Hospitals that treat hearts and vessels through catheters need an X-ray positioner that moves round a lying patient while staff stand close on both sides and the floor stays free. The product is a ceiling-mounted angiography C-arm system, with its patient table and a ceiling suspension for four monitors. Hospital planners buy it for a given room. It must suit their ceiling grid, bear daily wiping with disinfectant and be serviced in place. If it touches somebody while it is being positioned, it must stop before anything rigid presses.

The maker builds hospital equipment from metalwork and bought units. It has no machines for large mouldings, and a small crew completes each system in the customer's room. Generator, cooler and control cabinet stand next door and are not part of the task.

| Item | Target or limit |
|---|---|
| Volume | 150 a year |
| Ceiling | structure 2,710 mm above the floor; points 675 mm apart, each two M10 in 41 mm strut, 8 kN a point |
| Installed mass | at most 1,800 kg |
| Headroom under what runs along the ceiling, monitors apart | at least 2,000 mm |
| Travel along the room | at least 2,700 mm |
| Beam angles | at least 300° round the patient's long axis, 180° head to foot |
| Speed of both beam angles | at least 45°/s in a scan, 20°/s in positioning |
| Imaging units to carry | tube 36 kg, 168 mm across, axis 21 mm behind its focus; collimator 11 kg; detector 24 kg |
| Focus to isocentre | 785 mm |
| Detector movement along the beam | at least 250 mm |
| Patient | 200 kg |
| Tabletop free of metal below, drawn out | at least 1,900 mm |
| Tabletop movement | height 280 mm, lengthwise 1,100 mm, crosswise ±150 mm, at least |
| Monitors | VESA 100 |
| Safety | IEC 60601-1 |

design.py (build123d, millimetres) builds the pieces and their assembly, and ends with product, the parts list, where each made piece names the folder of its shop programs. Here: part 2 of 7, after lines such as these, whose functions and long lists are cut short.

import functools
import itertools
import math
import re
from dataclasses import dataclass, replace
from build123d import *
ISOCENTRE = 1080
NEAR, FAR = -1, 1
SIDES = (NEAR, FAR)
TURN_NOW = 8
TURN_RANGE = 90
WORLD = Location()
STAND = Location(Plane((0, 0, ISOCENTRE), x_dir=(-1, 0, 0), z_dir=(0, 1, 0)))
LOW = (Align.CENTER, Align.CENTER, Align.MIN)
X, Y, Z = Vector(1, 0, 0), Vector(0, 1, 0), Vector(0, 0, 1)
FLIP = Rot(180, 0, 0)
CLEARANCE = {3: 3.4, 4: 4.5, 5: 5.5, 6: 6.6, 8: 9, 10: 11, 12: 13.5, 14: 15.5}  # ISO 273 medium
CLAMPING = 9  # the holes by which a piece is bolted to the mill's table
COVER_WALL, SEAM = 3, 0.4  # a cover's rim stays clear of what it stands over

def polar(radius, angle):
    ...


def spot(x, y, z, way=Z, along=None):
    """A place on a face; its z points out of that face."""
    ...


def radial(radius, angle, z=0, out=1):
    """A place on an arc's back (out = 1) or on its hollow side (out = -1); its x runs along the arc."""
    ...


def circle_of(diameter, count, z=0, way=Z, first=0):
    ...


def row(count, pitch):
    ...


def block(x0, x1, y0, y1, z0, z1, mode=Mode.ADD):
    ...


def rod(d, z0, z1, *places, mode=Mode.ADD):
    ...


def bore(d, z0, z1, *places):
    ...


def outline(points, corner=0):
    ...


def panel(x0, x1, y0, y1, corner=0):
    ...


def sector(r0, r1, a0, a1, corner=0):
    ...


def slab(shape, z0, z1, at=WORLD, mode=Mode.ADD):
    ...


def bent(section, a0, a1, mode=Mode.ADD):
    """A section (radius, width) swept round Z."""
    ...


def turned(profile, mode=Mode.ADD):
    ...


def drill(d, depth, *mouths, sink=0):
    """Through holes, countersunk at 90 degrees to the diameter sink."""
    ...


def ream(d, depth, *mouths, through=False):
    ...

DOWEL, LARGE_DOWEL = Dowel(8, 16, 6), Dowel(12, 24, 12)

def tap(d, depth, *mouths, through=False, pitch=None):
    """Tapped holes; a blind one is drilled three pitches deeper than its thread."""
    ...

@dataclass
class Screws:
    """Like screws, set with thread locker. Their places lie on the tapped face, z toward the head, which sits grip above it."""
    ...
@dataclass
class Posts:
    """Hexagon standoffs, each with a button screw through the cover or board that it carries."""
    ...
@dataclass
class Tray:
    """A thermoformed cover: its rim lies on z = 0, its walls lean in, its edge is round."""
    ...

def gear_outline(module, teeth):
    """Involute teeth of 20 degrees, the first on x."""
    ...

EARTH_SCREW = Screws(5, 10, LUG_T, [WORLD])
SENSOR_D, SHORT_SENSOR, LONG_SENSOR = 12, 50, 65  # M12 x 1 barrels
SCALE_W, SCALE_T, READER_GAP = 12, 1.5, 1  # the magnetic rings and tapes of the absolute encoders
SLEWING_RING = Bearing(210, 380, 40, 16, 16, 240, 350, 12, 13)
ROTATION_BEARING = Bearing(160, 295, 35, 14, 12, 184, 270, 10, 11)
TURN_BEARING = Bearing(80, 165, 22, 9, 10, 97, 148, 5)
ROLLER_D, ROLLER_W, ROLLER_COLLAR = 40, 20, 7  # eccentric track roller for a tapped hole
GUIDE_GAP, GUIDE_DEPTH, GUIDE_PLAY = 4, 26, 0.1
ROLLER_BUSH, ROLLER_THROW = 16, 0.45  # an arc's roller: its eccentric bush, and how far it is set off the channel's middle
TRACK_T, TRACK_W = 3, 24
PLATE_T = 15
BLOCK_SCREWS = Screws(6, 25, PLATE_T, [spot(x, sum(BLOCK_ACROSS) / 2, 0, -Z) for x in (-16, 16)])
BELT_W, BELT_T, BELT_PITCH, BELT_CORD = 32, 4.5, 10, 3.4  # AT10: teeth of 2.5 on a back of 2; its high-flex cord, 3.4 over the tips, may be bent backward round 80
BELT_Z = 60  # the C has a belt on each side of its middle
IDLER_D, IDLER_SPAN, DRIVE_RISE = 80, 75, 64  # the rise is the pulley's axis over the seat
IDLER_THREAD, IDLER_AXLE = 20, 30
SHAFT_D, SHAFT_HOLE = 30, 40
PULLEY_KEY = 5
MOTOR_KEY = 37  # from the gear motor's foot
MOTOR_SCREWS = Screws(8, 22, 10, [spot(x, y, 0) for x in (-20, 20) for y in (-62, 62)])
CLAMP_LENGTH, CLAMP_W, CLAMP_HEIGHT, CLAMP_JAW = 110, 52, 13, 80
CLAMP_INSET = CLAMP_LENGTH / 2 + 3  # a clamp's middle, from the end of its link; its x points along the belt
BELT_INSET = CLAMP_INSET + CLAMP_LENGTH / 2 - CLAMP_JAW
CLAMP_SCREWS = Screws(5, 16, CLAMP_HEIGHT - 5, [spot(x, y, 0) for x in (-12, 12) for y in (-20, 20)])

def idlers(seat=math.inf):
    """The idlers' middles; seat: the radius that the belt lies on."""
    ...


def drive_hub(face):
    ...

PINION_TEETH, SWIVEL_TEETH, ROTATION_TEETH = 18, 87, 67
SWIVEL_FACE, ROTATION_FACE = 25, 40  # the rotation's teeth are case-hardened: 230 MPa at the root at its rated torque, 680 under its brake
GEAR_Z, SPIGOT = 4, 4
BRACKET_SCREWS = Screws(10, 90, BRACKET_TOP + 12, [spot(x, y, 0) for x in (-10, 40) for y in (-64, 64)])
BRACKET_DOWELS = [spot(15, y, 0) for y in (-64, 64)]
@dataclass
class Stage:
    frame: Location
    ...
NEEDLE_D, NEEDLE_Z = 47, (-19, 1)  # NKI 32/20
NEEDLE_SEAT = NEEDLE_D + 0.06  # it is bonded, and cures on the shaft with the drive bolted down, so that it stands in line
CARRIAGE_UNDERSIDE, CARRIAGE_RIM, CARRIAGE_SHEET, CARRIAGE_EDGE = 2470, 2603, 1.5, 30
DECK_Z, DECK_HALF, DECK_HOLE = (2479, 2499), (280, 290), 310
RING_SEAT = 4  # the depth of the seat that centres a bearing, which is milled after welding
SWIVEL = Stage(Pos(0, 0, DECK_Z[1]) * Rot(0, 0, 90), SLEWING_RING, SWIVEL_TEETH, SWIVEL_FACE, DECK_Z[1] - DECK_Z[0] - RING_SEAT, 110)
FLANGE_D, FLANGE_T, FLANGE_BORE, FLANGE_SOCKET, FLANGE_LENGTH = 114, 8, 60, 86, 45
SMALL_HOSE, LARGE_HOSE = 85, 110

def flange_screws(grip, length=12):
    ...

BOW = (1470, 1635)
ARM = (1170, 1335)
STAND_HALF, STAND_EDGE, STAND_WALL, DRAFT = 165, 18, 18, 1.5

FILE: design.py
FOOT_FRONT, FOOT_BOTTOM, FOOT_BACK, FOOT_LEAN = 1460, -200, 1645, 6.7
FOOT_PAD_D, FOOT_PAD_HALF, FOOT_SEAT, FOOT_DRIVE, FOOT_BORE = 324, 149, 1456, 1483, 234  # the bore clears the turning ring and its seal
FOOT_OPENING, FOOT_OPENING_HALF = (-146, 330), 141
DRIVE_PAD, DRIVE_PAD_HALF, DRIVE_PAD_STOCK = (144, 230), 85, 3  # milled through the opening in the back
SWIVEL_PAD_D, SWIVEL_BORE = 280, 110
SWIVEL_PAD = DECK_Z[0] + RING_SEAT - SLEWING_RING.width - ISOCENTRE
DUCT_R, DUCT_Y = 1548, sum(ARM) / 2
WINDOW = (200, 76)  # the core's prints, and the cables' way out
WINDOWS = [Rot(0, 0, a) * Pos(DUCT_R, 0) * Rot(0, 0, 90) for a in (12, 25, 39)] + [Pos(x, DUCT_Y) for x in (740, 470)]
ROTATION = Stage(spot(FOOT_DRIVE, 0, 0, X, Y), ROTATION_BEARING, ROTATION_TEETH, ROTATION_FACE, FOOT_DRIVE - FOOT_SEAT, 130)
SWIVEL_ON_STAND = STAND.inverse() * SWIVEL.frame
PAD, SEAT = spot(0, SWIVEL_PAD, 0, Y, X), spot(FOOT_SEAT, 0, 0, -X, Y)
# Three dowels centre each bearing: the slewing ring by its bore, the rotation's by its outside
PAD_DOWELS = [PAD * place for place in circle_of(SLEWING_RING.bore - DOWEL.d - 0.06, 3)]
SEAT_DOWELS = [SEAT * place for place in circle_of(ROTATION_BEARING.outside + DOWEL.d + 0.06, 3, first=60)]
BACK = Pos(FOOT_BACK, FOOT_BOTTOM) * Rot(0, 0, FOOT_LEAN) * spot(0, 0, 0, X, Y)  # the land of the back cover, x up along it
BACK_POSTS = Posts(50, [BACK * Pos(x, 0) for x in (36, 620)])
FLANK_POINTS = [polar(DUCT_R, a) for a in (18.5, 32, 46)] + [(605, DUCT_Y)]
DUCT_POSTS = Posts(50, [spot(x, y, -STAND_HALF, -Z) for x, y in FLANK_POINTS])
FLANK_POSTS = Posts(20, [spot(x, y, STAND_HALF) for x, y in FLANK_POINTS])
SKIRT_Y, SKIRT_DEPTH, SKIRT_HALF, SKIRT_BACK = CARRIAGE_UNDERSIDE - 45 - ISOCENTRE, 125, 268, 338
SKIRT_BRACKETS = [spot(x, SKIRT_Y - SKIRT_DEPTH + COVER_WALL, side * STAND_HALF, Y, Z * side) for x in (40, 280) for side in SIDES]
STAND_EARTH = Rot(0, 0, 19.5) * spot(DUCT_R - 24, 0, STAND_HALF, Z, Y)
BRACKET_LEGS, BRACKET_W, BRACKET_T = (48, 45), 30, 5
WALL_SCREW = Screws(6, 16, BRACKET_T, [spot(0, 0, 30, X)], "button")
SKIRT_SCREW = Screws(5, 10, COVER_WALL, [spot(36, 0, 0, -Z)], "button")
CUFF_D, CUFF_LENGTH, CUFF_FLAT, CUFF_ACCESS = 148, 92, 3, 12
CUFF = spot(DUCT_R + 6, -2, CUFF_FLAT - STAND_HALF - CUFF_D / 2, -Y, X)
CUFF_SCREWS = Screws(6, 20, 8, [spot(DUCT_R + 6, y, -STAND_HALF, -Z) for y in (-26, -70)], "button")


def stand_outline(inset):
    lean = math.tan(math.radians(FOOT_LEAN))
    back = FOOT_BACK - inset
    with BuildSketch(mode=Mode.PRIVATE) as hollow:
        Circle(BOW[0] + inset)
        add(panel(0, BOW[1], FOOT_BOTTOM - 100, 0))
        add(panel(-BOW[1], FOOT_FRONT + inset, -BOW[1], ARM[0] + inset), mode=Mode.INTERSECT)
    with BuildSketch() as shape:
        Circle(BOW[1] - inset)
        add(panel(0, 2 * BOW[1], FOOT_BOTTOM, 300))
        add(outline([(-60, FOOT_BOTTOM + inset), (back - lean * inset, FOOT_BOTTOM + inset), (back - lean * (ARM[1] - inset - FOOT_BOTTOM), ARM[1] - inset), (-60, ARM[1] - inset)]), mode=Mode.INTERSECT)
        add(hollow.sketch, mode=Mode.SUBTRACT)
        fillet(shape.vertices().filter_by(lambda v: v.X > 0), 30 - inset / 2)
    return shape.sketch


def lens(shape, half, edge=0):
    """A body with draft from the parting, z = 0, to both sides."""
    with BuildPart() as body:
        extrude(shape, half, taper=DRAFT)
        if edge:
            fillet(body.edges().group_by(Axis.Z)[-1], edge)
        mirror(about=Plane.XY)
    return body.part


@functools.cache
def stand_body(inset):
    """Bow, arm and round nose: the outside, or with an inset the room inside."""
    with BuildPart() as body:
        add(lens(stand_outline(inset), STAND_HALF - inset, STAND_EDGE - inset / 2))
        split(bisect_by=Plane.YZ)
        revolve(body.faces().sort_by(Axis.X)[0].split(Plane.XY), -Axis.Y, 180)
    return body.part


def stand_openings():
    with BuildPart() as prints:
        for window in WINDOWS:
            add(lens(window * panel(-WINDOW[0] / 2, WINDOW[0] / 2, -WINDOW[1] / 2, WINDOW[1] / 2, 32), STAND_HALF + 40))
        add(lens(outline([(1550, FOOT_OPENING[0]), (1760, FOOT_OPENING[0]), (1700, FOOT_OPENING[1]), (1530, FOOT_OPENING[1])], 14), FOOT_OPENING_HALF, 6))
        rod(SWIVEL_BORE, -90, 20, SWIVEL_ON_STAND * Pos(0, 0, -SWIVEL.wall))
        rod(FOOT_BORE, -110, -2, ROTATION.frame)
    return prints.part


def stand_room(stock=0):
    """The core's shape."""
    with BuildPart() as room:
        add(stand_body(STAND_WALL))
        block(FOOT_FRONT, FOOT_DRIVE + stock, *DRIVE_PAD, -DRIVE_PAD_HALF, DRIVE_PAD_HALF, Mode.SUBTRACT)
    return room.part


def bearing_pads(stock=0):
    with BuildPart() as pads:
        rod(FOOT_PAD_D, -20, stock, SEAT)
        block(FOOT_FRONT - 50, FOOT_BACK, -FOOT_PAD_D, FOOT_PAD_D, -FOOT_PAD_HALF, FOOT_PAD_HALF, Mode.INTERSECT)
        rod(SWIVEL_PAD_D, -35, stock, PAD)
    return pads.part


def make_stand():
    with BuildPart() as stand:
        add(stand_body(0))
        add(bearing_pads())
        add(stand_room(), mode=Mode.SUBTRACT)
        add(stand_openings(), mode=Mode.SUBTRACT)
        DOWEL.press(*PAD_DOWELS, *SEAT_DOWELS)
        LARGE_DOWEL.press(*[ROTATION.frame * ROTATION.pinion * place for place in BRACKET_DOWELS])
        bore(NEEDLE_SEAT, NEEDLE_Z[0], 0, ROTATION.frame * ROTATION.pinion)
        SWIVEL.inner_screws.tap(at=SWIVEL_ON_STAND)
        ROTATION.outer_screws.tap(ROTATION.wall - 1, ROTATION.frame)
        BRACKET_SCREWS.tap(ROTATION.wall + 1, ROTATION.frame * ROTATION.pinion)
        for screws in (DUCT_POSTS.studs, FLANK_POSTS.studs, CUFF_SCREWS):
            screws.tap(STAND_WALL)
        BACK_POSTS.studs.tap()
        EARTH_SCREW.tap(STAND_WALL, STAND_EARTH)
        for bracket in SKIRT_BRACKETS:
            WALL_SCREW.tap(STAND_WALL, bracket)
    return stand.part


# The cable duct on the near flank: width, depth and edge radius of its run, of its mouth over the cuff, and of its shoulder
DUCT_RUN, DUCT_MOUTH, DUCT_SHOULDER = (144, 53, 44), (CUFF_D + 4, CUFF_D, 66), (144, 100, 44)
MOUTH_ANGLE, DUCT_KNEE, SHOULDER_X = 8, 80, (SKIRT_BACK + 2, 540)


def duct_section(size, inset, skirt):
    width, depth, edge = size
    lean = math.tan(math.radians(3))
    foot, top = width / 2 - inset + lean * skirt, width / 2 - inset - lean * (depth - inset)
    with BuildSketch() as section:
        Polygon((-foot, -skirt), (foot, -skirt), (top, depth - inset), (-top, depth - inset), align=None)
        fillet(section.vertices().group_by(Axis.Y)[-1], edge - inset)
    return section.sketch


def duct_body(inset=0, skirt=0, past=0):
    """Rim on z = 0; past: how far it runs on beyond its two open ends."""
    on_bow = lambda size, angle: Rot(0, 0, angle) * Pos(DUCT_R, 0) * (Plane.XZ * duct_section(size, inset, skirt))
    on_arm = lambda size, x: Pos(x, DUCT_Y) * (Plane.YZ * duct_section(size, inset, skirt))
    bow = math.degrees(math.asin((DUCT_Y - DUCT_KNEE) / (DUCT_R - DUCT_KNEE)))
    knee = Vector(polar(DUCT_R - DUCT_KNEE, bow))
    with BuildPart() as duct:
        revolve(on_bow(DUCT_RUN, MOUTH_ANGLE), Axis.Z, bow - MOUTH_ANGLE)
        revolve(on_bow(DUCT_RUN, bow), Axis(knee, Z), 90 - bow)
        extrude(on_arm(DUCT_RUN, SHOULDER_X[1]), knee.X - SHOULDER_X[1])
        loft([on_bow(DUCT_MOUTH, 0), on_bow(DUCT_RUN, MOUTH_ANGLE)], ruled=True)
        loft([on_arm(DUCT_SHOULDER, SHOULDER_X[0]), on_arm(DUCT_RUN, SHOULDER_X[1])], ruled=True)
        if past:
            extrude(on_bow(DUCT_MOUTH, 0), past, dir=-Y)
            extrude(on_arm(DUCT_SHOULDER, SHOULDER_X[0]), past, dir=-X)
        mirror(about=Plane.XY, mode=Mode.REPLACE)
    return duct.part


NEAR_FLANK, FAR_FLANK = Pos(0, 0, -STAND_HALF), Pos(0, 0, STAND_HALF)


def make_duct_cover():
    with BuildPart() as cover:
        add(duct_body())
        add(duct_body(COVER_WALL, 1, 1), mode=Mode.SUBTRACT)
        split(bisect_by=Plane.XY.offset(-SEAM), keep=Keep.BOTTOM)
        DUCT_POSTS.screws.clear(at=NEAR_FLANK.inverse())
    return cover.part


def flank_tray():
    half = DUCT_RUN[0] / 2 - 8
    with BuildSketch(mode=Mode.PRIVATE) as hollow:
        Circle(DUCT_R - half)
        add(panel(0, BOW[1], -100, DUCT_Y - half), mode=Mode.INTERSECT)
    with BuildSketch() as rim:
        Circle(DUCT_R + half)
        add(panel(SHOULDER_X[0], BOW[1], 0, DUCT_Y + half), mode=Mode.INTERSECT)
        add(hollow.sketch, mode=Mode.SUBTRACT)
        fillet(rim.vertices(), 24)
    return Tray(rim.sketch, FLANK_POSTS.height + COVER_WALL, 16)


def make_tray_cover(tray, posts, frame):
    with BuildPart() as cover:
        add(tray.shell())
        posts.screws.clear(at=frame.inverse())
    return cover.part


def back_tray():
    return Tray(panel(4, 690, -150, 150, 50), BACK_POSTS.height + COVER_WALL, 20)


BEAD_X, BEAD_W, BEAD_RISE, BEAD_SLOPE, BEAD_BLEND = (60, 600), 130, 8, 45, 6  # the long bead that stiffens the back cover


def back_body(inset=0, skirt=0):
    tray, shrink = back_tray(), 2 * inset * math.tan(math.radians(BEAD_SLOPE / 2))
    top = tray.depth - inset
    with BuildPart() as body:
        add(tray.solid(inset, skirt))
        with BuildSketch(Plane.XY.offset(top)), Locations((sum(BEAD_X) / 2, 0)):
            SlotOverall(BEAD_X[1] - BEAD_X[0] - shrink, BEAD_W - shrink)
        extrude(amount=BEAD_RISE, taper=90 - BEAD_SLOPE)
        fillet(body.edges().group_by(Axis.Z)[-1], BEAD_BLEND - inset)
        fillet(body.faces().filter_by(Plane.XY).sort_by(Axis.Z)[-2].inner_wires()[0].edges(), BEAD_BLEND + inset)
    return body.part


def make_back_cover():
    with BuildPart() as cover:
        add(back_body())
        add(back_body(COVER_WALL, 1), mode=Mode.SUBTRACT)
        split(bisect_by=Plane.XY.offset(SEAM))
        BACK_POSTS.screws.clear(at=BACK.inverse())
    return cover.part


SKIRT = spot(0, SKIRT_Y, 0, -Y, X)


def skirt_tray():
    with BuildSketch() as rim:
        add(panel(-SKIRT_HALF, SKIRT_BACK + 70, -SKIRT_HALF, SKIRT_HALF))
        fillet(rim.vertices().group_by(Axis.X)[0], SKIRT_HALF - 30)
        fillet(rim.vertices().group_by(Axis.X)[-1], 45)
    return Tray(rim.sketch, SKIRT_DEPTH, 25)


def skirt_opening():
    with BuildSketch() as opening:
        Circle(STAND_HALF + 3)
        add(panel(0, SKIRT_BACK + 30, -STAND_HALF - 3, STAND_HALF + 3))
    return opening.sketch


def make_swivel_cover():
    with BuildPart() as cover:
        add(skirt_tray().shell())
        split(bisect_by=Plane.YZ.offset(SKIRT_BACK), keep=Keep.BOTTOM)
        slab(skirt_opening(), 0, SKIRT_DEPTH, mode=Mode.SUBTRACT)
        for bracket in SKIRT_BRACKETS:
            SKIRT_SCREW.clear(at=SKIRT.inverse() * bracket)
    return cover.part


def make_cover_bracket():
    with BuildPart() as bracket:
        with BuildSketch(Plane.XZ) as angle:
            add(outline([(0, 0), (BRACKET_LEGS[0], 0), (BRACKET_LEGS[0], BRACKET_T), (BRACKET_T, BRACKET_T), (BRACKET_T, BRACKET_LEGS[1]), (0, BRACKET_LEGS[1])]))
            fillet(angle.vertices().sort_by_distance((BRACKET_T, BRACKET_T))[0], BRACKET_T)
            fillet(angle.vertices().sort_by_distance((0, 0))[0], 2 * BRACKET_T)
        extrude(amount=BRACKET_W / 2, both=True)
        WALL_SCREW.clear()
        SKIRT_SCREW.tap(BRACKET_T)
    return bracket.part


CUFF_PROFILE = [(45, 0), (CUFF_D / 2, 0), (CUFF_D / 2, CUFF_LENGTH - 8), (CUFF_D / 2 - 8, CUFF_LENGTH), (LARGE_HOSE / 2 + 1, CUFF_LENGTH), (LARGE_HOSE / 2 + 1, 6), (45, 6)]


def make_hose_cuff():
    with BuildPart() as cuff:
        turned(CUFF_PROFILE)
        split(bisect_by=Plane.XZ.offset(CUFF_FLAT - CUFF_D / 2))  # its foot on the flank
        heads = CUFF_SCREWS.seats(CUFF.inverse())
        drill(CLEARANCE[6], CUFF_SCREWS.grip, *[CUFF.inverse() * place * FLIP for place in CUFF_SCREWS.places])
        bore(CUFF_ACCESS, 0, CUFF_D, *heads)  # the driver goes through the front
    return cuff.part


# ---------------------------------------------------------------- holder and C: rolled hollow sections with a roller channel in each flank
# The channels are milled after rolling and ageing, 1 wider between their tracks than the rollers. Of each pair of rollers one is set
# against the outer track and one against the inner, so that the guide has no play. The side rollers are set on the bench to the milled width.

ARC_WALL, ARC_END_T, ARC_STOCK = 10, 10, 1
ARC_GUIDE_HALF = ROLLER_D / 2 + 0.5
SIDE_TRACK_T, C_SIDE_TRACKS = 2, 3  # steel on each channel's floor, for the side rollers; the C's is in three lengths


def both_ways(angles, middle=0):
    return [middle + way * a for a in angles for way in (-1, 1)]


@dataclass
class Arc:
    inner: int
    outer: int
    half: int
    channel: int
    start: float
    end: float
    corner: int
    room: list  # half of the hollow, as (radius, width)
    ports: list  # where the end plates' screws go in
    port_screw: int
    root: int = 0  # the radius in the channels' corners, at the roots of the lips

    @property
    def ends(self):
        """The two end faces: x is the radius, z points out."""
        return [Rot(0, 0, self.start) * Plane.XZ.location, Rot(0, 0, self.end) * FLIP * Plane.XZ.location]

    @property
    def end_screws(self):
        return Screws(self.port_screw, 30, ARC_END_T, [spot(r, side * z, 0) for r, z in self.ports for side in SIDES], "sunk")

    @property
    def buffers(self):
        return [spot(self.channel, side * (self.half - GUIDE_DEPTH / 2), 0, -Z) for side in SIDES]

    def guide(self, angle, side, throw=0):
        return Rot(0, 0, angle) * spot(self.channel + throw, 0, side * (self.half + GUIDE_GAP), Z * -side, Y * side)

    def rollers(self, angles, side, middle=0):
        return [self.guide(a, side, throw) for angle, throw in zip(angles, (-ROLLER_THROW, ROLLER_THROW)) for a in both_ways([angle], middle)]

    def grooves(self, grow=0):
        half = ARC_GUIDE_HALF + TRACK_T + grow
        return [panel(self.channel - half, self.channel + half, side * (self.half - GUIDE_DEPTH - SIDE_TRACK_T - grow), side * (self.half + self.root + 1), self.root) for side in SIDES]

    def section(self, inset=0, grooved=True, hollow=False, stock=0):
        with BuildSketch() as shape:
            add(panel(self.inner + inset, self.outer - inset, inset - self.half, self.half - inset))
            fillet(shape.vertices().group_by(Axis.X)[-1], self.corner - inset)
            fillet(shape.vertices().group_by(Axis.X)[0], max(2, 5 - inset))
            if grooved:
                add(self.grooves(inset - stock), mode=Mode.SUBTRACT)
            if hollow:
                add(outline(self.room + [(r, -z) for r, z in self.room[::-1]], 3), mode=Mode.SUBTRACT)
        return shape.sketch


HOLDER_ARC = Arc(1155, 1340, 140, 1210, -47, 24.5, 35, [(1165, 102), (1243, 102), (1243, 130), (1285, 130), (1324, 85)], [(1171, 122), (1312, 112)], 8)
C_ARC = Arc(935, 1040, 100, 970, -112, 81, 12, [(945, 50), (959, 62), (1003, 62), (1003, 90), (1014, 90), (1030, 74)], [(946, 63), (1027, 87)], 6, root=2)
HOLDER_BACK = 16
C_CLAMPS = [Rot(0, 0, end + way * math.degrees(CLAMP_INSET / C_ARC.outer)) * spot(C_ARC.outer, 0, side * BELT_Z, X, Y * way)
            for end, way in ((C_ARC.start, 1), (C_ARC.end, -1)) for side in SIDES]
C_TAPE, HOLDER_TAPE = (C_ARC.outer, C_ARC.outer + SCALE_T, -111, 55), (HOLDER_ARC.inner - SCALE_T, HOLDER_ARC.inner, -35, 18)

# A belt can't lie in the holder's hollow side, so two curved racks do, each on a milled seat. Either alone bears the drive's peak at 140 MPa
RACK_MODULE, RACK_TEETH, RACK_PINION_TEETH = 3, 758, 22  # the rack's teeth are counted round the full circle
RACK_R, RACK_SPAN, RACK_Z, RACK_W, RACK_FOOT, RACK_FOOT_T = RACK_MODULE * RACK_TEETH / 2, (-31, 22), 107, 25, 15, 8
RACK_SEAT = (RACK_Z - RACK_W / 2 - 1, HOLDER_ARC.half - 5)


def rack_screws(side):
    angles = [sum(RACK_SPAN) / 2 + a for a in row(9, 6.3)]
    return Screws(6, 20, RACK_FOOT_T, [radial(HOLDER_ARC.inner, a, side * (RACK_Z + (RACK_W + RACK_FOOT) / 2), -1) for a in angles])


def make_rack():
    """Its teeth are left off at the pitch line"""
    seat, edge = HOLDER_ARC.inner, RACK_Z + RACK_W / 2
    with BuildPart() as rack:
        bent(outline([(RACK_R + 0.2, edge - RACK_W), (seat, edge - RACK_W), (seat, edge + RACK_FOOT), (seat - RACK_FOOT_T, edge + RACK_FOOT), (seat - RACK_FOOT_T, edge), (RACK_R + 0.2, edge)]), *RACK_SPAN)
        rack_screws(FAR).clear(RACK_FOOT_T + 1)
    return rack.part


def make_rack_pinion():
    with BuildPart() as pinion:
        rod(RACK_MODULE * RACK_PINION_TEETH - 0.4, -RACK_W / 2, RACK_W / 2)
        drive_hub(RACK_W / 2)
    return pinion.part


def make_arc_tape(r0, r1, a0, a1):
    with BuildPart() as tape:
        bent(panel(r0, r1, -SCALE_W / 2, SCALE_W / 2), a0, a1)
    return tape.part


def arc_body(arc):
    bent(arc.section(hollow=True), arc.start, arc.end)
    for end in arc.ends:
        arc.end_screws.tap(at=end)


def track_radius(arc, outward):
    return arc.channel + outward * (ARC_GUIDE_HALF + TRACK_T / 2)


def track_places(arc):
    return [Pos(0, 0, side * (arc.half - GUIDE_DEPTH / 2)) for side in SIDES]


def make_arc_track(arc, outward):
    middle = track_radius(arc, outward)
    with BuildPart() as track:
        bent(panel(middle - TRACK_T / 2, middle + TRACK_T / 2, -TRACK_W / 2, TRACK_W / 2), arc.start, arc.end)
    return track.part


def side_track_places(arc, lengths=1):
    floor = arc.half - GUIDE_DEPTH - SIDE_TRACK_T / 2
    return [Rot(0, 0, (arc.start + arc.end) / 2 + a) * Pos(0, 0, side * floor) for side in SIDES for a in row(lengths, (arc.end - arc.start) / lengths)]


def make_side_track(arc, lengths=1):
    half = (arc.end - arc.start) / lengths / 2 - math.degrees(0.1 / arc.channel)
    with BuildPart() as track:
        slab(sector(arc.channel - ROLLER_D / 2, arc.channel + ROLLER_D / 2, -half, half), -SIDE_TRACK_T / 2, SIDE_TRACK_T / 2)
    return track.part


def make_arc_end(arc, nosed=False):
    """It closes the channels and carries the buffers."""
    with BuildPart() as plate:
        slab(arc.section(grooved=False), 0, ARC_END_T)
        arc.end_screws.clear()
        tap(8, ARC_END_T, *arc.buffers, through=True)
        for seat in NOSE_SEATS if nosed else []:
            WALL_SCREW.tap(ARC_END_T, seat)
    return plate.part


def make_c_belt():
    inset = math.degrees((BELT_INSET + 1) / C_ARC.outer)
    with BuildPart() as belt:
        bent(panel(C_ARC.outer, C_ARC.outer + BELT_T, -BELT_W / 2, BELT_W / 2), C_ARC.start + inset, C_ARC.end - inset)
    return belt.part


HUB_BACK, HUB_D, HUB_SKIRT, HUB_SKIRT_WALL, HUB_BOSS, HUB_BORE = 1362, 344, 1450, 12, 214, 130
HUB_FACE = FOOT_SEAT - ROTATION_BEARING.width
HUB_EARS, HUB_BOLT = (220, 110), 190
HUB = spot(0, 0, 0, X, Y)  # z along the rotation axis
HUB_FOOT, HUB_SEAT, FLAT_CUTTER = 176, 1324, 125  # the hub's feet stand on two flats, milled with the channels
HUB_SCREWS = Screws(10, 55, HUB_BACK - HUB_SEAT, [spot(HUB_SEAT, y, z, X) for y in (-HUB_BOLT, HUB_BOLT) for z in row(4, 50)])
HUB_DOWELS = [spot(HUB_SEAT, y, 0, X) for y in (-HUB_BOLT, HUB_BOLT)]
HOLDER_FLAT_WALL = HUB_SEAT - math.sqrt((HOLDER_ARC.outer - HOLDER_BACK) ** 2 - HUB_BOLT ** 2) + 1
NOSE_FACE = spot(612, -979, 0, Vector(polar(1, -95.4)))
NOSE_WALL, NOSE_GROOVE, NOSE_TIP = 7, -51.5, 630  # the foot plate crosses the slots, which run on into the nose
NOSE_SEATS = [spot(1264, side * (HOLDER_ARC.half - NOSE_WALL), ARC_END_T, Y * -side, Z) for side in SIDES]  # of two cover brackets on the foot plate
NOSE_BRACKETS = [HOLDER_ARC.ends[0] * seat for seat in NOSE_SEATS]
NOSE_SCREWS = Screws(5, 12, NOSE_WALL, SKIRT_SCREW.places, "button")
DEFLECTOR = radial(HOLDER_ARC.outer, -12)
DEFLECTOR_HALF, DEFLECTOR_ROD, DEFLECTOR_RISE, DEFLECTOR_BEND = 70, 16, 85, 32
DEFLECTOR_FEET = [DEFLECTOR * Pos(0, y, 0) for y in (-DEFLECTOR_HALF, DEFLECTOR_HALF)]
CONE_HEIGHT, CONE_SOCKET = 50, 28
CONE_PROFILE = [(0, -15), (5, -15), (6, -14), (6, -3), (4.7, -3), (4.7, 0), (35, 0), (35, 4), (15, 32), (15, CONE_HEIGHT - 1), (14, CONE_HEIGHT), (0, CONE_HEIGHT)]
CONE_SET_SCREW = spot(-DEFLECTOR_ROD / 2 - 10, 0, 41, -X)


def hub_plan():
    with BuildSketch() as plan:
        Circle(HUB_D / 2)
        RectangleRounded(2 * HUB_EARS[0], 2 * HUB_EARS[1], 25)
        fillet(plan.vertices().filter_by(lambda v: abs(math.hypot(v.X, v.Y) - HUB_D / 2) < 0.01 and abs(v.Y) > 1), 20)
    return plan.sketch


def hub_relief():
    """Between its feet the hub stands clear of the holder's back."""
    with BuildSketch() as relief:
        Circle(HOLDER_ARC.outer + 1.5)
        add(outline([(HUB_SEAT - 20, -HUB_FOOT - 4), (HUB_BACK, 8 - HUB_FOOT), (HUB_BACK, HUB_FOOT - 8), (HUB_SEAT - 20, HUB_FOOT + 4)]), mode=Mode.INTERSECT)
    return relief.sketch


def hub_casting(stock=0, foot_stock=0):
    """As it is cast, with its draft from the back of the saddle; stock lies on the faces that are milled."""
    lean = lambda z: (z - HUB_BACK) * math.tan(math.radians(DRAFT))
    skirt, boss, top = HUB_D / 2 - HUB_SKIRT_WALL, HUB_BOSS / 2, HUB_FACE + stock
    with BuildPart() as casting:
        extrude(Pos(0, 0, HUB_BACK) * hub_plan(), HUB_BACK - HUB_SEAT + foot_stock, dir=-Z, taper=DRAFT)
        turned([(skirt, HUB_BACK), (HUB_D / 2, HUB_BACK), (HUB_D / 2 - lean(HUB_SKIRT), HUB_SKIRT), (skirt + lean(HUB_SKIRT), HUB_SKIRT)])
        turned([(0, HUB_BACK), (boss, HUB_BACK), (boss - lean(top), top), (0, top)])
        fillet(casting.edges().filter_by(GeomType.CIRCLE).filter_by(lambda e: abs(e.center().Z - HUB_BACK) < 0.01 and round(e.radius) in (skirt, boss)), 5)
        slab(hub_relief(), -HUB_D, HUB_D, HUB.inverse(), Mode.SUBTRACT)
        turned([(0, 1300), (HUB_BORE / 2 + lean(HUB_BACK - 1300 + HUB_BACK), 1300), (HUB_BORE / 2, HUB_BACK), (HUB_BORE / 2 + lean(HUB_SKIRT), HUB_SKIRT), (0, HUB_SKIRT)], Mode.SUBTRACT)
    return casting.part


def make_hub():
    with BuildPart() as hub:
        add(hub_casting(SPIGOT))
        with BuildSketch(Plane.XY.offset(HUB_FACE)):
            Circle(HUB_BOSS / 2 + 1)
            Circle(ROTATION_BEARING.bore / 2 - 0.05, mode=Mode.SUBTRACT)
        extrude(amount=SPIGOT, mode=Mode.SUBTRACT)
        ROTATION.inner_screws.tap(at=HUB.inverse() * ROTATION.frame)
        HUB_SCREWS.clear(at=HUB.inverse())
        LARGE_DOWEL.enter(*[HUB.inverse() * place for place in HUB_DOWELS])
        drill(CLAMPING, HUB_BACK - HUB_SEAT, *circle_of((HUB_BOSS + HUB_D) / 2 - HUB_SKIRT_WALL, 2, HUB_BACK))
    return hub.part


def flat_paths():
    """The middle of the cutter that mills the hub's two flats."""
    return [[(HUB_SEAT + FLAT_CUTTER / 2, way * y) for y in (HUB_EARS[0] + FLAT_CUTTER / 2, HUB_FOOT - 4)] for way in (-1, 1)]


def make_holder():
    with BuildPart() as holder:
        arc_body(HOLDER_ARC)
        with BuildSketch():
            for path in flat_paths():
                SlotArc(Edge.make_line(*path), FLAT_CUTTER)
        extrude(amount=HOLDER_ARC.half, both=True, mode=Mode.SUBTRACT)
        HUB_SCREWS.tap(HOLDER_FLAT_WALL)
        LARGE_DOWEL.press(*HUB_DOWELS, wall=HOLDER_FLAT_WALL)
        for side in SIDES:
            rack_screws(side).tap()
        tap(12, HOLDER_BACK + 1, *DEFLECTOR_FEET, through=True)
    return holder.part


NOSE_BASE = Plane(HOLDER_ARC.ends[0]).offset(ARC_END_T)


def nose_body(inset=0):
    """The outside, with its draft, or with an inset the room inside; it runs on past its base."""
    arc = HOLDER_ARC
    with BuildSketch(mode=Mode.PRIVATE) as plan:
        add(sector(arc.inner + inset, arc.outer - inset, -62, arc.start + 2))
        split(bisect_by=Plane(NOSE_FACE).offset(-inset), keep=Keep.BOTTOM)
        split(bisect_by=Plane.YZ.offset(NOSE_TIP + 3.5 * inset))
    with BuildPart() as body:
        add(lens(plan.sketch, arc.half - inset))
        bent(arc.section(inset, grooved=False), -62, arc.start + 3, Mode.INTERSECT)
        half, depth = ARC_GUIDE_HALF + TRACK_T + inset + 0.6, GUIDE_DEPTH + inset
        groove = sector(arc.channel - half, arc.channel + half, NOSE_GROOVE - (0.8 if inset else 0), arc.start + 3)
        for side in SIDES:
            extrude(Pos(0, 0, side * arc.half) * (groove if side == NEAR else Sketch([-groove.face()])), depth, taper=DRAFT, mode=Mode.SUBTRACT)
    return body.part


def make_holder_nose():
    with BuildPart() as nose:
        add(nose_body())
        add(nose_body(NOSE_WALL), mode=Mode.SUBTRACT)
        split(bisect_by=NOSE_BASE)
        for bracket in NOSE_BRACKETS:
            NOSE_SCREWS.clear(at=bracket)
    return nose.part


def make_deflector_cone():
    with BuildPart() as cone:
        turned(CONE_PROFILE)
        bore(DEFLECTOR_ROD + 0.5, CONE_SOCKET, CONE_HEIGHT)
        tap(6, 9, CONE_SET_SCREW * Pos(0, 0, -3), through=True)
    return cone.part


def make_bent_tube(corners, bend, d, wall=0):
    with BuildPart() as tube:
        with BuildLine() as path:
            FilletPolyline(*corners, radius=bend)
        with BuildSketch(Plane(corners[0], z_dir=Vector(corners[1]) - Vector(corners[0]))):
            Circle(d / 2)
            if wall:
                Circle(d / 2 - wall, mode=Mode.SUBTRACT)
        sweep(path=path.line)
    return tube.part


DEFLECTOR_PATH = [(0, -DEFLECTOR_HALF, CONE_SOCKET), (0, -DEFLECTOR_HALF, DEFLECTOR_RISE), (0, DEFLECTOR_HALF, DEFLECTOR_RISE), (0, DEFLECTOR_HALF, CONE_SOCKET)]


def make_deflector_rod():
    return make_bent_tube(DEFLECTOR_PATH, DEFLECTOR_BEND, DEFLECTOR_ROD)


FOOT_BAR, CHEEK_HALF, CHEEK_T = 30, 88, 8
FOOT_BAR_SEAT = math.sqrt(C_ARC.inner ** 2 - (FOOT_BAR / 2) ** 2)
TUBE_FEET = [radial(FOOT_BAR_SEAT, a, 0, -1) for a in (-107, -92, -74)]
LIFT_FEET = [radial(FOOT_BAR_SEAT, a, 0, -1) for a in (65, 74)]
FOOT_BAR_SCREWS = Screws(8, 40, FOOT_BAR, [spot(0, y, 0) for y in (-40, 0, 40)])
C_CABLE_HOLES = [radial(C_ARC.inner, a, 0, -1) for a in (-66, 69.5)]


def make_c():
    with BuildPart() as c:
        arc_body(C_ARC)
        for foot in TUBE_FEET + LIFT_FEET:
            FOOT_BAR_SCREWS.tap(ARC_WALL + 1, foot)
        for clamp in C_CLAMPS:
            CLAMP_SCREWS.tap(2 * ARC_WALL, clamp)
        drill(24, ARC_WALL + 1, *C_CABLE_HOLES)
    return c.part


def cheek_screws(side):
    return Screws(10, 30, CHEEK_T, [spot(0, -side * CHEEK_HALF, FOOT_BAR / 2, Y * -side)], "button")


def make_foot_bar():
    with BuildPart() as bar:
        block(-FOOT_BAR / 2, FOOT_BAR / 2, -CHEEK_HALF, CHEEK_HALF, 0, FOOT_BAR)
        FOOT_BAR_SCREWS.clear()
        for side in SIDES:
            cheek_screws(side).tap()
    return bar.part


# ---------------------------------------------------------------- slide: the middle arc, which rolls on the holder and carries the C

SLIDE_BAND, SLIDE_LOBE = (936, 1184, -19.5, 19.5), (1185, 1300, -8.5, 14.5)
SLIDE_HALF = HOLDER_ARC.half + GUIDE_GAP
SLIDE_FACE = SLIDE_HALF + PLATE_T
HOLDER_GUIDES, HOLDER_ROLLERS, HOLDER_BLOCK = 4.5, (3.4, 6), 8.3  # degrees: their middle, and from it
BAR, BAR_T = (940, 1000, -15.7, 15.7), HOLDER_ARC.half - C_ARC.half
C_ROLLERS, C_BLOCK, BAR_BOLTS = (6.4, 9), 11.9, (2.5, 14.4)  # past its range the slide has 1.6 degrees to stop before its buffers, the C 3.8
SHAFT_R = C_ARC.outer + DRIVE_RISE
ORBIT_DRIVE = Rot(0, 0, -1) * spot(SHAFT_R, 0, 0, -Z, -Y)
SLIDE_DRIVE = Rot(0, 0, 11.5) * spot(RACK_R - RACK_MODULE * RACK_PINION_TEETH / 2, 0, 0, Z, -Y)

ARC_DRIVES = {NEAR: ORBIT_DRIVE, FAR: SLIDE_DRIVE}  # by the side of the motor
ARC_MOTORS = {side: drive * Pos(0, 0, SLIDE_FACE) * Rot(0, 0, -8 * side) for side, drive in ARC_DRIVES.items()}
ARC_BEARINGS = {-side: drive * FLIP * Pos(0, 0, SLIDE_FACE) for side, drive in ARC_DRIVES.items()}
ARC_PULLEYS = [half * Pos(0, 0, BELT_Z) for half in (WORLD, FLIP)]
RACK_PINIONS = [half * Pos(0, 0, RACK_Z) * FLIP for half in (FLIP, WORLD)]
ARC_SHAFT = (-SLIDE_FACE - 40, SLIDE_FACE + 78)
ARC_KEYS, SLIDE_KEYS = [(-z, z, SLIDE_FACE + MOTOR_KEY) for z in (BELT_Z + PULLEY_KEY, RACK_Z - PULLEY_KEY)]
ARC_IDLERS = [Pos((ORBIT_DRIVE * Pos(x, y)).position) for x, y in idlers(C_ARC.outer)]
# Each tie holds the read head of one tape, z away from it
ARC_READERS = [radial(C_TAPE[1] + READER_GAP, -12), radial(HOLDER_TAPE[0] - READER_GAP, 7.6, 0, -1)]
TIE, TIE_LIFT = (30, 20), 32
TIES = [reader * Pos(0, 0, TIE_LIFT) for reader in ARC_READERS]
READER_HOLE = spot(*polar(SHAFT_R + 8, -12), SLIDE_FACE)
SLIDE_PASSAGE, PASSAGE_D = Rot(0, 0, 16) * Pos(SHAFT_R - 10, 0), 56
GLAND, GLAND_T = (104, 68), 15  # it takes the bundle's weight into the plate
GLAND_SCREWS = Screws(6, 25, GLAND_T, [spot(x, 0, 0) for x in (-41, 41)])
MOUTH_T, MOUTH_GAP, MOUTH_FROM = 2, 3, 980  # the plates that close the slide's two ends
MOUTHS = [Rot(0, 0, SLIDE_BAND[2]) * Plane.XZ.location, Rot(0, 0, SLIDE_BAND[3]) * FLIP * Plane.XZ.location]
SLIDE_EARTH = Rot(0, 0, 8) * spot(1000, 0, -SLIDE_FACE, -Z, Y)
BEARING_SCREWS = Screws(14, 25, 13, [spot(0, y, 0) for y in row(2, 117)])
COWL_POSTS = {NEAR: Posts(110, [spot(*polar(r, a), -SLIDE_FACE, -Z) for r, a in ((1005, -15), (995, 3), (1135, 4.5))]),
              FAR: Posts(90, [spot(*polar(r, a), SLIDE_FACE) for r, a in ((1005, -15), (1130, -14), (1005, 15))])}
LOBE_POSTS = Posts(20, [spot(*polar(1255, a), -SLIDE_FACE, -Z) for a in (-3, 9)])
DOME_D, DOME_HEIGHT, DOME_EDGE, DOME_WALL, DOME_SPOUT = 200, 135, 45, 4, 112
DOME_HOSE = {NEAR: LARGE_HOSE, FAR: SMALL_HOSE}
DOMES = {side: spot(*polar(r, a), side * (SLIDE_FACE + COWL_POSTS[side].height + COVER_WALL), Z * side, Vector(polar(1, spout)))
         for side, r, a, spout in ((NEAR, 1060, 11.5, -71), (FAR, 1178, 3.5, -35))}


# A balancer's cord holds the far hose by a sling, and draws its slack up beside the C, out of the lane that holder and C sweep
BALANCER_D, BALANCER_HEIGHT, BALANCER_EARS, BALANCER_EAR_T = 130, 55, 160, 4
BALANCER = Rot(0, 0, 8) * spot(1005, 0, SLIDE_FACE + COWL_POSTS[FAR].height + COVER_WALL, Z, Y)
BALANCER_CORD = Rot(0, 0, 148) * spot(BALANCER_D / 2 + 12, 0, 32, X)
BALANCER_POSTS = Posts(COWL_POSTS[FAR].height, [BALANCER * Pos(x, 0, -COWL_POSTS[FAR].height - COVER_WALL) for x in row(2, BALANCER_EARS)])
BALANCER_SCREWS = Screws(6, 16, COVER_WALL + BALANCER_EAR_T, BALANCER_POSTS.screws.places, "button")


def slide_face(side):
    return Pos(0, 0, side * SLIDE_FACE)


def holder_rollers(side):
    return HOLDER_ARC.rollers(HOLDER_ROLLERS, side, HOLDER_GUIDES)


def holder_blocks(side):
    return [HOLDER_ARC.guide(a, side) for a in both_ways([HOLDER_BLOCK], HOLDER_GUIDES)]


def c_rollers(side):
    return C_ARC.rollers(C_ROLLERS, side)


def c_blocks(side):
    return [C_ARC.guide(a, side) for a in both_ways([C_BLOCK])]


BAR_BLOCK_SCREWS = Screws(6, 50, BAR_T, BLOCK_SCREWS.places, "sunk")


def bar_screws(side):
    return Screws(10, 40, PLATE_T, [spot(*polar(C_ARC.channel, a), side * SLIDE_HALF, Z * side) for a in both_ways(BAR_BOLTS)])


def roller_nuts(side):
    return [spot(roller.position.X, roller.position.Y, side * SLIDE_FACE, Z * side) for roller in holder_rollers(side) + c_rollers(side)]


def tie_screws(side):
    return Screws(10, 40, PLATE_T, [spot(tie.position.X, tie.position.Y, side * SLIDE_HALF, Z * side) for tie in TIES], "sunk")


def gland(side):
    return SLIDE_PASSAGE * spot(0, 0, side * SLIDE_FACE, Z * side, X)


def mouth_screws(*sides):
    return Screws(5, 12, MOUTH_T, [spot(r, side * (SLIDE_HALF + PLATE_T / 2), 0) for side in sides for r in (1000, 1125)], "button")


def idler_screws(side):
    return Screws(12, 40, PLATE_T, [idler * spot(0, 0, side * SLIDE_HALF, Z * side) for idler in ARC_IDLERS], "sunk")


def slide_outline():
    with BuildSketch() as shape:
        add(sector(*SLIDE_BAND))
        add(sector(C_ARC.outer, *SLIDE_LOBE[1:]))
        fillet(shape.vertices().filter_by(lambda v: min(abs(math.degrees(math.atan2(v.Y, v.X)) - a) for a in SLIDE_BAND[2:] + SLIDE_LOBE[2:]) < 0.01), 42)
    return shape.sketch


def make_slide_plate(side):
    with BuildPart() as plate:
        slab(slide_outline(), side * SLIDE_HALF, side * SLIDE_FACE)
        ream(ROLLER_BUSH, PLATE_T, *roller_nuts(side), through=True)
        for guide in holder_blocks(side):
            BLOCK_SCREWS.clear(at=guide)
        for screws in (bar_screws(side), tie_screws(side), idler_screws(side)):
            screws.clear()
        bore(SHAFT_HOLE, -PLATE_T, 0, ARC_MOTORS[side], ARC_BEARINGS[side])
        bore(PASSAGE_D, -PLATE_T, 0, gland(side))
        GLAND_SCREWS.tap(PLATE_T, gland(side))
        for mouth, sign in zip(MOUTHS, (side, -side)):
            mouth_screws(sign).tap(at=mouth)
        MOTOR_SCREWS.tap(PLATE_T, ARC_MOTORS[side])
        BEARING_SCREWS.tap(PLATE_T, ARC_BEARINGS[side])
        COWL_POSTS[side].studs.tap(PLATE_T)
        if side == NEAR:
            LOBE_POSTS.studs.tap(PLATE_T)
            EARTH_SCREW.tap(PLATE_T, SLIDE_EARTH)
        else:
            drill(16, PLATE_T, READER_HOLE)
            BALANCER_POSTS.studs.tap(PLATE_T)
    return plate.part


def make_roller_bar():
    with BuildPart() as bar:
        slab(sector(*BAR), SLIDE_HALF - BAR_T, SLIDE_HALF)
        ream(ROLLER_BUSH, BAR_T, *c_rollers(FAR), through=True)
        for guide in c_blocks(FAR):
            BAR_BLOCK_SCREWS.clear(at=guide)
        bar_screws(FAR).tap()
    return bar.part


def make_tie_rod():
    with BuildPart() as tie:
        block(-TIE[0] / 2, TIE[0] / 2, -SLIDE_HALF, SLIDE_HALF, -TIE[1] / 2, TIE[1] / 2)
        tap(10, 28, *[spot(0, side * SLIDE_HALF, 0, Y * side) for side in SIDES])
        tap(SENSOR_D, TIE[1], spot(0, 0, TIE[1] / 2), through=True, pitch=1)
    return tie.part


def make_idler_roller():
    with BuildPart() as roller:
        rod(IDLER_D, -BELT_Z - BELT_W / 2 - 1, BELT_Z + BELT_W / 2 + 1)
        chamfer(roller.edges().filter_by(GeomType.CIRCLE), 1)
        rod(IDLER_AXLE, -SLIDE_HALF, SLIDE_HALF)
        bore(12, -30, 0, *[spot(0, 0, side * SLIDE_HALF, Z * side) for side in SIDES])
    return roller.part


def make_bundle_gland():
    with BuildPart() as frame:
        slab(centred(GLAND, 10), 0, GLAND_T)
        bore(PASSAGE_D - 2, 0, GLAND_T)
        GLAND_SCREWS.clear()
    return frame.part


def make_mouth_plate():
    """It keeps fingers and drapes from the belts and racks, and lets the C, its belt clamps and the racks pass."""
    back, rack = C_ARC.outer + MOUTH_GAP, RACK_R - RACK_MODULE - MOUTH_GAP
    with BuildPart() as plate:
        with BuildSketch():
            add(panel(MOUTH_FROM, HOLDER_ARC.inner - MOUTH_GAP, -SLIDE_FACE, SLIDE_FACE, 6))
            add(panel(0, back, -C_ARC.half - MOUTH_GAP, C_ARC.half + MOUTH_GAP), mode=Mode.SUBTRACT)
            for side in SIDES:
                add(panel(0, back + CLAMP_HEIGHT + 1, *[side * (BELT_Z + z) for z in row(2, CLAMP_W + 2 * MOUTH_GAP)]), mode=Mode.SUBTRACT)
                add(panel(rack, HOLDER_ARC.inner, side * (RACK_Z - RACK_W / 2 - MOUTH_GAP), side * (RACK_Z + RACK_W / 2 + RACK_FOOT + MOUTH_GAP)), mode=Mode.SUBTRACT)
        extrude(amount=MOUTH_T)
        mouth_screws(*SIDES).clear()
    return plate.part


def make_flange_bearing():  # UCFL 206
    with BuildPart() as unit:
        with BuildSketch():
            Circle(40)
            with Locations(*BEARING_SCREWS.places):
                Circle(15.5)
            make_hull()
        extrude(amount=BEARING_SCREWS.grip)
        rod(76, 0, 31)
        rod(40, 0, 40.2)
        bore(SHAFT_D + 0.04, 0, 40.2)
        bore(16, 0, BEARING_SCREWS.grip, *BEARING_SCREWS.places)
    return unit.part


def cowl_tray(side):
    return Tray(sector(*SLIDE_BAND, 50) if side == NEAR else slide_outline(), COWL_POSTS[side].height + COVER_WALL, 22)


def make_slide_cowl(side):
    to_cowl = slide_face(side).inverse()
    with BuildPart() as cowl:
        add(cowl_tray(side).shell(side))
        COWL_POSTS[side].screws.clear(at=to_cowl)
        if side == FAR:
            BALANCER_POSTS.screws.clear(at=to_cowl)
        drill(50, COVER_WALL, to_cowl * DOMES[side])
    return cowl.part


def make_hose_balancer():
    with BuildPart() as balancer:
        rod(BALANCER_D, 0, BALANCER_HEIGHT)
        fillet(balancer.edges().sort_by(Axis.Z)[-1], 12)
        slab(centred((BALANCER_EARS + 24, 40), 12), 0, BALANCER_EAR_T)
        rod(20, -20, 0, BALANCER_CORD)
        BALANCER_SCREWS.clear(BALANCER_EAR_T, at=BALANCER.inverse())
    return balancer.part


def lobe_tray():
    return Tray(sector(*SLIDE_LOBE, 42), LOBE_POSTS.height + COVER_WALL, 14)


def make_lobe_cover():
    with BuildPart() as cover:
        add(lobe_tray().shell(NEAR))
        LOBE_POSTS.screws.clear(at=slide_face(NEAR).inverse())
    return cover.part


def dome_spout(side):
    return spot(DOME_SPOUT, 0, DOME_HOSE[side] / 2 + 10, X)


def dome_body(inset=0):
    with BuildPart() as body:
        with BuildSketch():
            Circle(DOME_D / 2 - inset)
        extrude(amount=DOME_HEIGHT - inset, taper=DRAFT)
        fillet(body.edges().sort_by(Axis.Z)[-1], DOME_EDGE - inset)
    return body.part


def spout_body(side, inside=False):
    """Its wall is thinnest at the mouth, for the slide's draft."""
    lean, mouth = DOME_SPOUT * math.tan(math.radians(0.6)), DOME_HOSE[side] / 2 + 1.5
    with BuildPart() as body:
        with Locations(dome_spout(side) * Pos(0, 0, -DOME_SPOUT)):
            Cone(*((mouth - lean, mouth) if inside else (mouth + 3 + lean, mouth + 3)), DOME_SPOUT, align=LOW)
    return body.part


def make_hose_dome(side):
    with BuildPart() as dome:
        add(dome_body())
        add(spout_body(side))
        add(dome_body(DOME_WALL), mode=Mode.SUBTRACT)
        add(spout_body(side, True), mode=Mode.SUBTRACT)
    return dome.part


# ---------------------------------------------------------------- turntables of collimator and detector
# A turntable's frame lies on its base plate, with z along the ray toward the isocentre.

TURN_MODULE, TURN_TEETH, TURN_PINION_TEETH = 2, 110, 20
TURN_SHIM, TURN_GEAR_T, TURN_HOLE = 1, 10, 130
BOND = 0.05  # the play of a small wheel that is bonded on its shaft's flat
TURN_GEAR_Z = TURN_BEARING.width + TURN_SHIM
TURN_TOP = TURN_GEAR_Z + TURN_GEAR_T
TURN_PINION = Pos(-TURN_MODULE * (TURN_TEETH + TURN_PINION_TEETH) / 2, 0, 0)
TURN_GEAR_SCREWS = Screws(5, 20, TURN_SHIM + TURN_GEAR_T, TURN_BEARING.inner_places(TURN_BEARING.width), "sunk")
LOAD_SCREWS = Screws(6, 20, TURN_GEAR_T, circle_of(196, 4, TURN_TOP, -Z, 45))
SMALL_MOTOR_D, SMALL_MOTOR_LENGTH, SMALL_SHAFT, MOTOR_PLATE_T = 36, 110.5, 20, 3
COLLIMATOR_MOTOR = TURN_PINION * Pos(0, 0, TURN_GEAR_Z + SMALL_SHAFT) * FLIP  # the motors' faces, z along their shafts
DETECTOR_MOTOR = TURN_PINION * Pos(0, 0, TURN_TOP - SMALL_SHAFT)
SMALL_MOTOR_SCREWS = Screws(3, 8, MOTOR_PLATE_T, circle_of(28, 4, 0, Z, 45))
MOTOR_PLATE_FEET = [Pos(-10, y, 0) for y in (-30, 30)]
COLLIMATOR_SLEEVE, DETECTOR_SLEEVE = TURN_GEAR_Z + SMALL_SHAFT - MOTOR_PLATE_T, TURN_TOP - SMALL_SHAFT
# A pin under the gear meets one of two on the base just past the range, before the lead of what turns is drawn tight
TURN_STOP_D, TURN_STOP_HEIGHT, TURN_STOP_THREAD, TURN_STOP_KEY = 14, 15, 8, 4
TURN_STOP_R, TURN_STOP_AT, TURN_OVERRUN = 95, -60, 3
TURN_STOP = spot(*polar(TURN_STOP_R, TURN_STOP_AT), TURN_GEAR_Z, -Z)
TURN_STOP_REACH = TURN_RANGE + TURN_OVERRUN + 2 * math.degrees(math.asin(TURN_STOP_D / 2 / TURN_STOP_R))
TURN_STOPS = [spot(*polar(TURN_STOP_R, a), 0) for a in both_ways([TURN_STOP_REACH], TURN_STOP_AT)]


def turn_ring_screws(base):
    return Screws(5, 5 * round(base / 5) + 10, base, TURN_BEARING.outer_places(0, -Z), "sunk")


def motor_plate_screws(sleeve):
    return Screws(4, 5 * round(sleeve / 5) + 10, sleeve + MOTOR_PLATE_T, [TURN_PINION * foot for foot in MOTOR_PLATE_FEET])


def turntable_holes(base, sleeve):
    bore(TURN_HOLE, -base, 0)
    turn_ring_screws(base).clear()
    motor_plate_screws(sleeve).tap(base)
    tap(TURN_STOP_THREAD, base, *TURN_STOPS, through=True)


def make_turn_shim():
    with BuildPart() as shim:
        rod(116, TURN_BEARING.width, TURN_GEAR_Z)
        bore(TURN_BEARING.bore, 0, TURN_TOP)
        TURN_GEAR_SCREWS.clear(TURN_SHIM, TURN_SHIM)
    return shim.part


def make_turn_gear():
    with BuildPart() as gear:
        slab(gear_outline(TURN_MODULE, TURN_TEETH), TURN_GEAR_Z, TURN_TOP)
        bore(TURN_BEARING.bore, 0, TURN_TOP)
        TURN_GEAR_SCREWS.clear(TURN_GEAR_T)
        LOAD_SCREWS.clear()
        tap(TURN_STOP_THREAD, TURN_GEAR_T, TURN_STOP, through=True)
    return gear.part


def flatted(d, z0, z1, mode=Mode.ADD):
    """A motor shaft's section, with its flat 1 deep."""
    with BuildSketch(mode=Mode.PRIVATE) as section:
        Circle(d / 2)
        add(panel(d / 2 - 1, d, -d, d), mode=Mode.SUBTRACT)
    slab(section.sketch, z0, z1, mode=mode)


def make_turn_pinion():
    with BuildPart() as pinion:
        slab(Rot(0, 0, 180 / TURN_PINION_TEETH) * gear_outline(TURN_MODULE, TURN_PINION_TEETH), SMALL_SHAFT - TURN_GEAR_T, SMALL_SHAFT)
        flatted(8 + BOND, 0, SMALL_SHAFT, Mode.SUBTRACT)
    return pinion.part


def make_small_gear_motor():
    with BuildPart() as case:
        rod(SMALL_MOTOR_D, -SMALL_MOTOR_LENGTH, 0)
        rod(22, 0, 2.5)
        bore(8.1, -20, 2.5)
        bore(14.2, -14.1, -5.9)
        bore(3, -6, 0, *SMALL_MOTOR_SCREWS.places)
    return case.part


def make_small_motor_shaft():
    with BuildPart() as shaft:
        rod(8, -19, 5)
        rod(14, -14, -6)
        flatted(8, 5, SMALL_SHAFT)
    return shaft.part


def make_motor_plate():
    with BuildPart() as plate:
        slab(panel(-25, 18, -38, 38, 8), 0, MOTOR_PLATE_T)
        bore(22.3, 0, MOTOR_PLATE_T)
        SMALL_MOTOR_SCREWS.clear()
        drill(CLEARANCE[4], MOTOR_PLATE_T, *[foot * Pos(0, 0, MOTOR_PLATE_T) for foot in MOTOR_PLATE_FEET])
    return plate.part


BOARD, BOARD_T, BOARD_HOLES = (80, 60), 1.6, (70, 50)  # the axis node: one each at collimator, detector and table
BOARD_PLUGS = {"supply": (31, 0), "motor": (-30, 0), "switches": (0, 20), "keys": (0, -20)}
BOARD_POSTS = Posts(8, [spot(x, y, -8) for x in row(2, BOARD_HOLES[0]) for y in row(2, BOARD_HOLES[1])], 3, BOARD_T)


def make_node_board():
    with BuildPart() as board:
        slab(panel(-BOARD[0] / 2, BOARD[0] / 2, -BOARD[1] / 2, BOARD[1] / 2), 0, BOARD_T)
        bore(3.2, -BOARD_T, 0, *BOARD_POSTS.screws.seats(WORLD))
    return board.part


# ---------------------------------------------------------------- tube end

TUBE_D, TUBE_AXIS, TUBE_X = 168, -806, (-205, 145)  # the focus lies 785 from the isocentre
MOUNT_T, MOUNT_X = 20, (-170, 145)
COLLIMATOR_BASE = spot(0, -700, 0, Y, X)
COLLIMATOR_TURN = COLLIMATOR_BASE * Rot(0, 0, -TURN_NOW)
COLLIMATOR_SIZE, COLLIMATOR_TOP = 160, 200
TUBE_SCREWS = Screws(8, 35, MOUNT_T, [spot(x, y, -MOUNT_T) for x in (-115, 115) for y in (-55, 55)], "sunk")
TUBE_HOSE_AT = (0, -846)
CHEEK_FACE = CHEEK_HALF + CHEEK_T
TUBE_POSTS, CAP_POSTS = [polar(885, a) for a in (-99, -77)], [(x, -738) for x in (-120, 100)]
TUBE_POST = 40
TUBE_COVER_HALF = CHEEK_FACE + TUBE_POST + COVER_WALL
TUBE_COVER_TOP, TUBE_COVER_X, TUBE_COVER_STEP = -765, (-325, 165), (250, -790)
COVER_R = C_ARC.inner - 2
TUBE_BOARD = spot(95, -822, -CHEEK_FACE - BOARD_POSTS.height, -Z, X)
TUBE_EARTH = spot(-80, TUBE_HOSE_AT[1], CHEEK_FACE, Z, X)
# The hose's flange stands on the far cheek, on three sleeves, and passes free through the cover. An insert in its bore clamps each lead
TUBE_HOSE = spot(*TUBE_HOSE_AT, CHEEK_FACE + TUBE_POST, Z, Y)
TUBE_FLANGE_SCREWS = flange_screws(CHEEK_T + TUBE_POST, 55)
TUBE_LOOM, TUBE_LEAD_R, TUBE_LEADS = 38, 24.5, {0: 8, 25: 8, 50: 8, 80: 6, 180: 4, -30: 4}  # the leads round the tube's own, by their angles
# A lead-lined cone shields the beam all the way from the tube's port, through the turntable, into the collimator
PORT_D, PORT_DEPTH, PORT_CONE_D, PORT_CONE_FLANGE, PORT_CONE_LAP = 60, 25, TURN_BEARING.bore - 2, (110, 5), 10
PORT_CONE_SCREWS = Screws(4, 12, PORT_CONE_FLANGE[1], circle_of(96, 4, -MOUNT_T))
# Rotation and orbit are set at 20 degrees a second at most, and all axes together move neither cap nor detector faster than one of these two does alone.
# With 50 ms for relay and brake they stop in 1.2 degrees: 18 at the bumpers and the nose's pad, which give 30; 16 at the cap's rim and 10 at its face,
# which give 20 sideways and 8 along the ray; 12 at the detector's corners. Only a scan is faster, along a path that has just been run slowly.
BUMPER_R, BUMPER_W, BUMPER_SPAN, BUMPER_HEIGHT, BUMPER_BASE = 885, 76, (-102, -70), 43, 4
NOSE_PAD, NOSE_PAD_T = (805, C_ARC.outer, -C_ARC.half, C_ARC.half), 40  # on the C's end plate
NOSE_PAD_LEAD = C_ARC.ends[0] * spot(880, 0, ARC_END_T, -Z)
CAP_RIM = TUBE_COVER_TOP + 8
CAP_OUTLINE = [(171, CAP_RIM), (164, -600), (97, -452), (-185, -452), (-214, -580), (-236, CAP_RIM)]
CAP_CORNERS, CAP_EDGE, CAP_DRAFT, CAP_GAP = (250, 80, 70, 150), 12, 1.1, 0.07
NOTCH = 20  # the width of the cutter that trims the covers' rims


def cheek_place(side):
    return Pos(0, 0, CHEEK_HALF if side == FAR else -CHEEK_FACE)


def on_cheek(points, side, height=0):
    return [spot(x, y, side * (CHEEK_FACE + height), Z * side) for x, y in points]


def tube_posts(side):
    return Posts(TUBE_POST, on_cheek(TUBE_POSTS, side))


# The cap floats on four collision switches, so that nothing but its plain face lies in the beam
CAP_SWITCH_D, CAP_SWITCHES = 24, Posts(TUBE_POST, on_cheek(CAP_POSTS, NEAR) + on_cheek(CAP_POSTS, FAR), wall=COVER_WALL + 2 * CAP_GAP)
BUMPERS = {side: Pos(0, 0, side * TUBE_COVER_HALF) for side in SIDES}
BUMPER_LEADS = {side: BUMPERS[side] * spot(*polar(BUMPER_R, -86), 0, Z * side) for side in SIDES}


def bumper_screws(side):
    """They hold the cover too."""
    return Screws(6, 16, COVER_WALL + BUMPER_BASE, on_cheek(TUBE_POSTS, side, TUBE_POST), "button")


def mount_screws(side):
    return Screws(8, 25, CHEEK_T, [spot(x, -side * CHEEK_HALF, -MOUNT_T / 2, Y * -side) for x in (-150, -40, 40, 130)], "button")


def through_cheek(places):
    """Where these lie, seen along Z, on a cheek's upper face."""
    return [Pos(place.position.X, place.position.Y, CHEEK_T) for place in places]


def arc_bounded(points, radius=COVER_R):
    """A polygon whose last and first corners lie on the C's hollow side, and are joined along it."""
    angles = [math.atan2(y, x) for x, y in (points[0], points[-1])]
    with BuildSketch() as shape:
        with BuildLine():
            Polyline(*points)
            ThreePointArc(points[-1], polar(radius, math.degrees(sum(angles) / 2)), points[0])
        make_face()
    return shape.sketch if shape.sketch.face().normal_at().Z > 0 else Sketch([-shape.sketch.face()])


def rounded(shape, corners):
    """corners: pairs of a corner and its radius."""
    with BuildSketch() as soft:
        add(shape)
        for corner, radius in corners:
            fillet(soft.vertices().sort_by_distance(corner)[0], radius)
    return soft.sketch


def across(x, sign):
    return x, sign * math.sqrt(COVER_R ** 2 - x ** 2)


def make_tube_cheek():
    top = COLLIMATOR_BASE.position.Y
    corners = [across(290, -1), (290, -815), (MOUNT_X[1], -780), (MOUNT_X[1], top), (MOUNT_X[0], top), (MOUNT_X[0], -780), (-300, -780), across(-300, -1)]
    with BuildPart() as cheek:
        slab(rounded(arc_bounded(corners), [(corner, 6) for corner in corners]), 0, CHEEK_T)
        bore(FLANGE_BORE, 0, CHEEK_T, Pos(*TUBE_HOSE_AT))
        TUBE_FLANGE_SCREWS.clear(CHEEK_T, at=cheek_place(FAR).inverse() * TUBE_HOSE)
        drill(CLEARANCE[10], CHEEK_T, *through_cheek(cheek_screws(FAR).seats(*TUBE_FEET)))
        drill(CLEARANCE[8], CHEEK_T, *through_cheek(mount_screws(FAR).seats(COLLIMATOR_BASE)))
        tap(6, CHEEK_T, *through_cheek(on_cheek(TUBE_POSTS + CAP_POSTS, FAR)), through=True)
        tap(3, CHEEK_T, *through_cheek(BOARD_POSTS.studs.seats(TUBE_BOARD)), through=True)
        tap(EARTH_SCREW.d, CHEEK_T, *through_cheek([TUBE_EARTH]), through=True)
    return cheek.part


def make_tube_mount():
    with BuildPart() as mount:
        block(*MOUNT_X, -CHEEK_HALF, CHEEK_HALF, -MOUNT_T, 0)
        turntable_holes(MOUNT_T, COLLIMATOR_SLEEVE)
        TUBE_SCREWS.clear()
        for side in SIDES:
            mount_screws(side).tap()
    return mount.part


def make_xray_tube():
    """In its turntable's frame: lead-lined housing, mounting pad with the port, and the socket for cables and coolant."""
    axis = TUBE_AXIS - COLLIMATOR_BASE.position.Y
    with BuildPart() as tube:
        rod(TUBE_D, *TUBE_X, spot(0, 0, axis, X))
        fillet(tube.edges().filter_by(GeomType.CIRCLE), 15)
        slab(panel(-130, 130, -70, 70, 12), axis + 30, -MOUNT_T)
        rod(54, 0, CHEEK_FACE, COLLIMATOR_BASE.inverse() * Pos(*TUBE_HOSE_AT))
        bore(PORT_D, -MOUNT_T - PORT_DEPTH, 0)
        bore(8, -17, 0, *TUBE_SCREWS.places)
        bore(4, -9, 0, *PORT_CONE_SCREWS.places)
    return tube.part
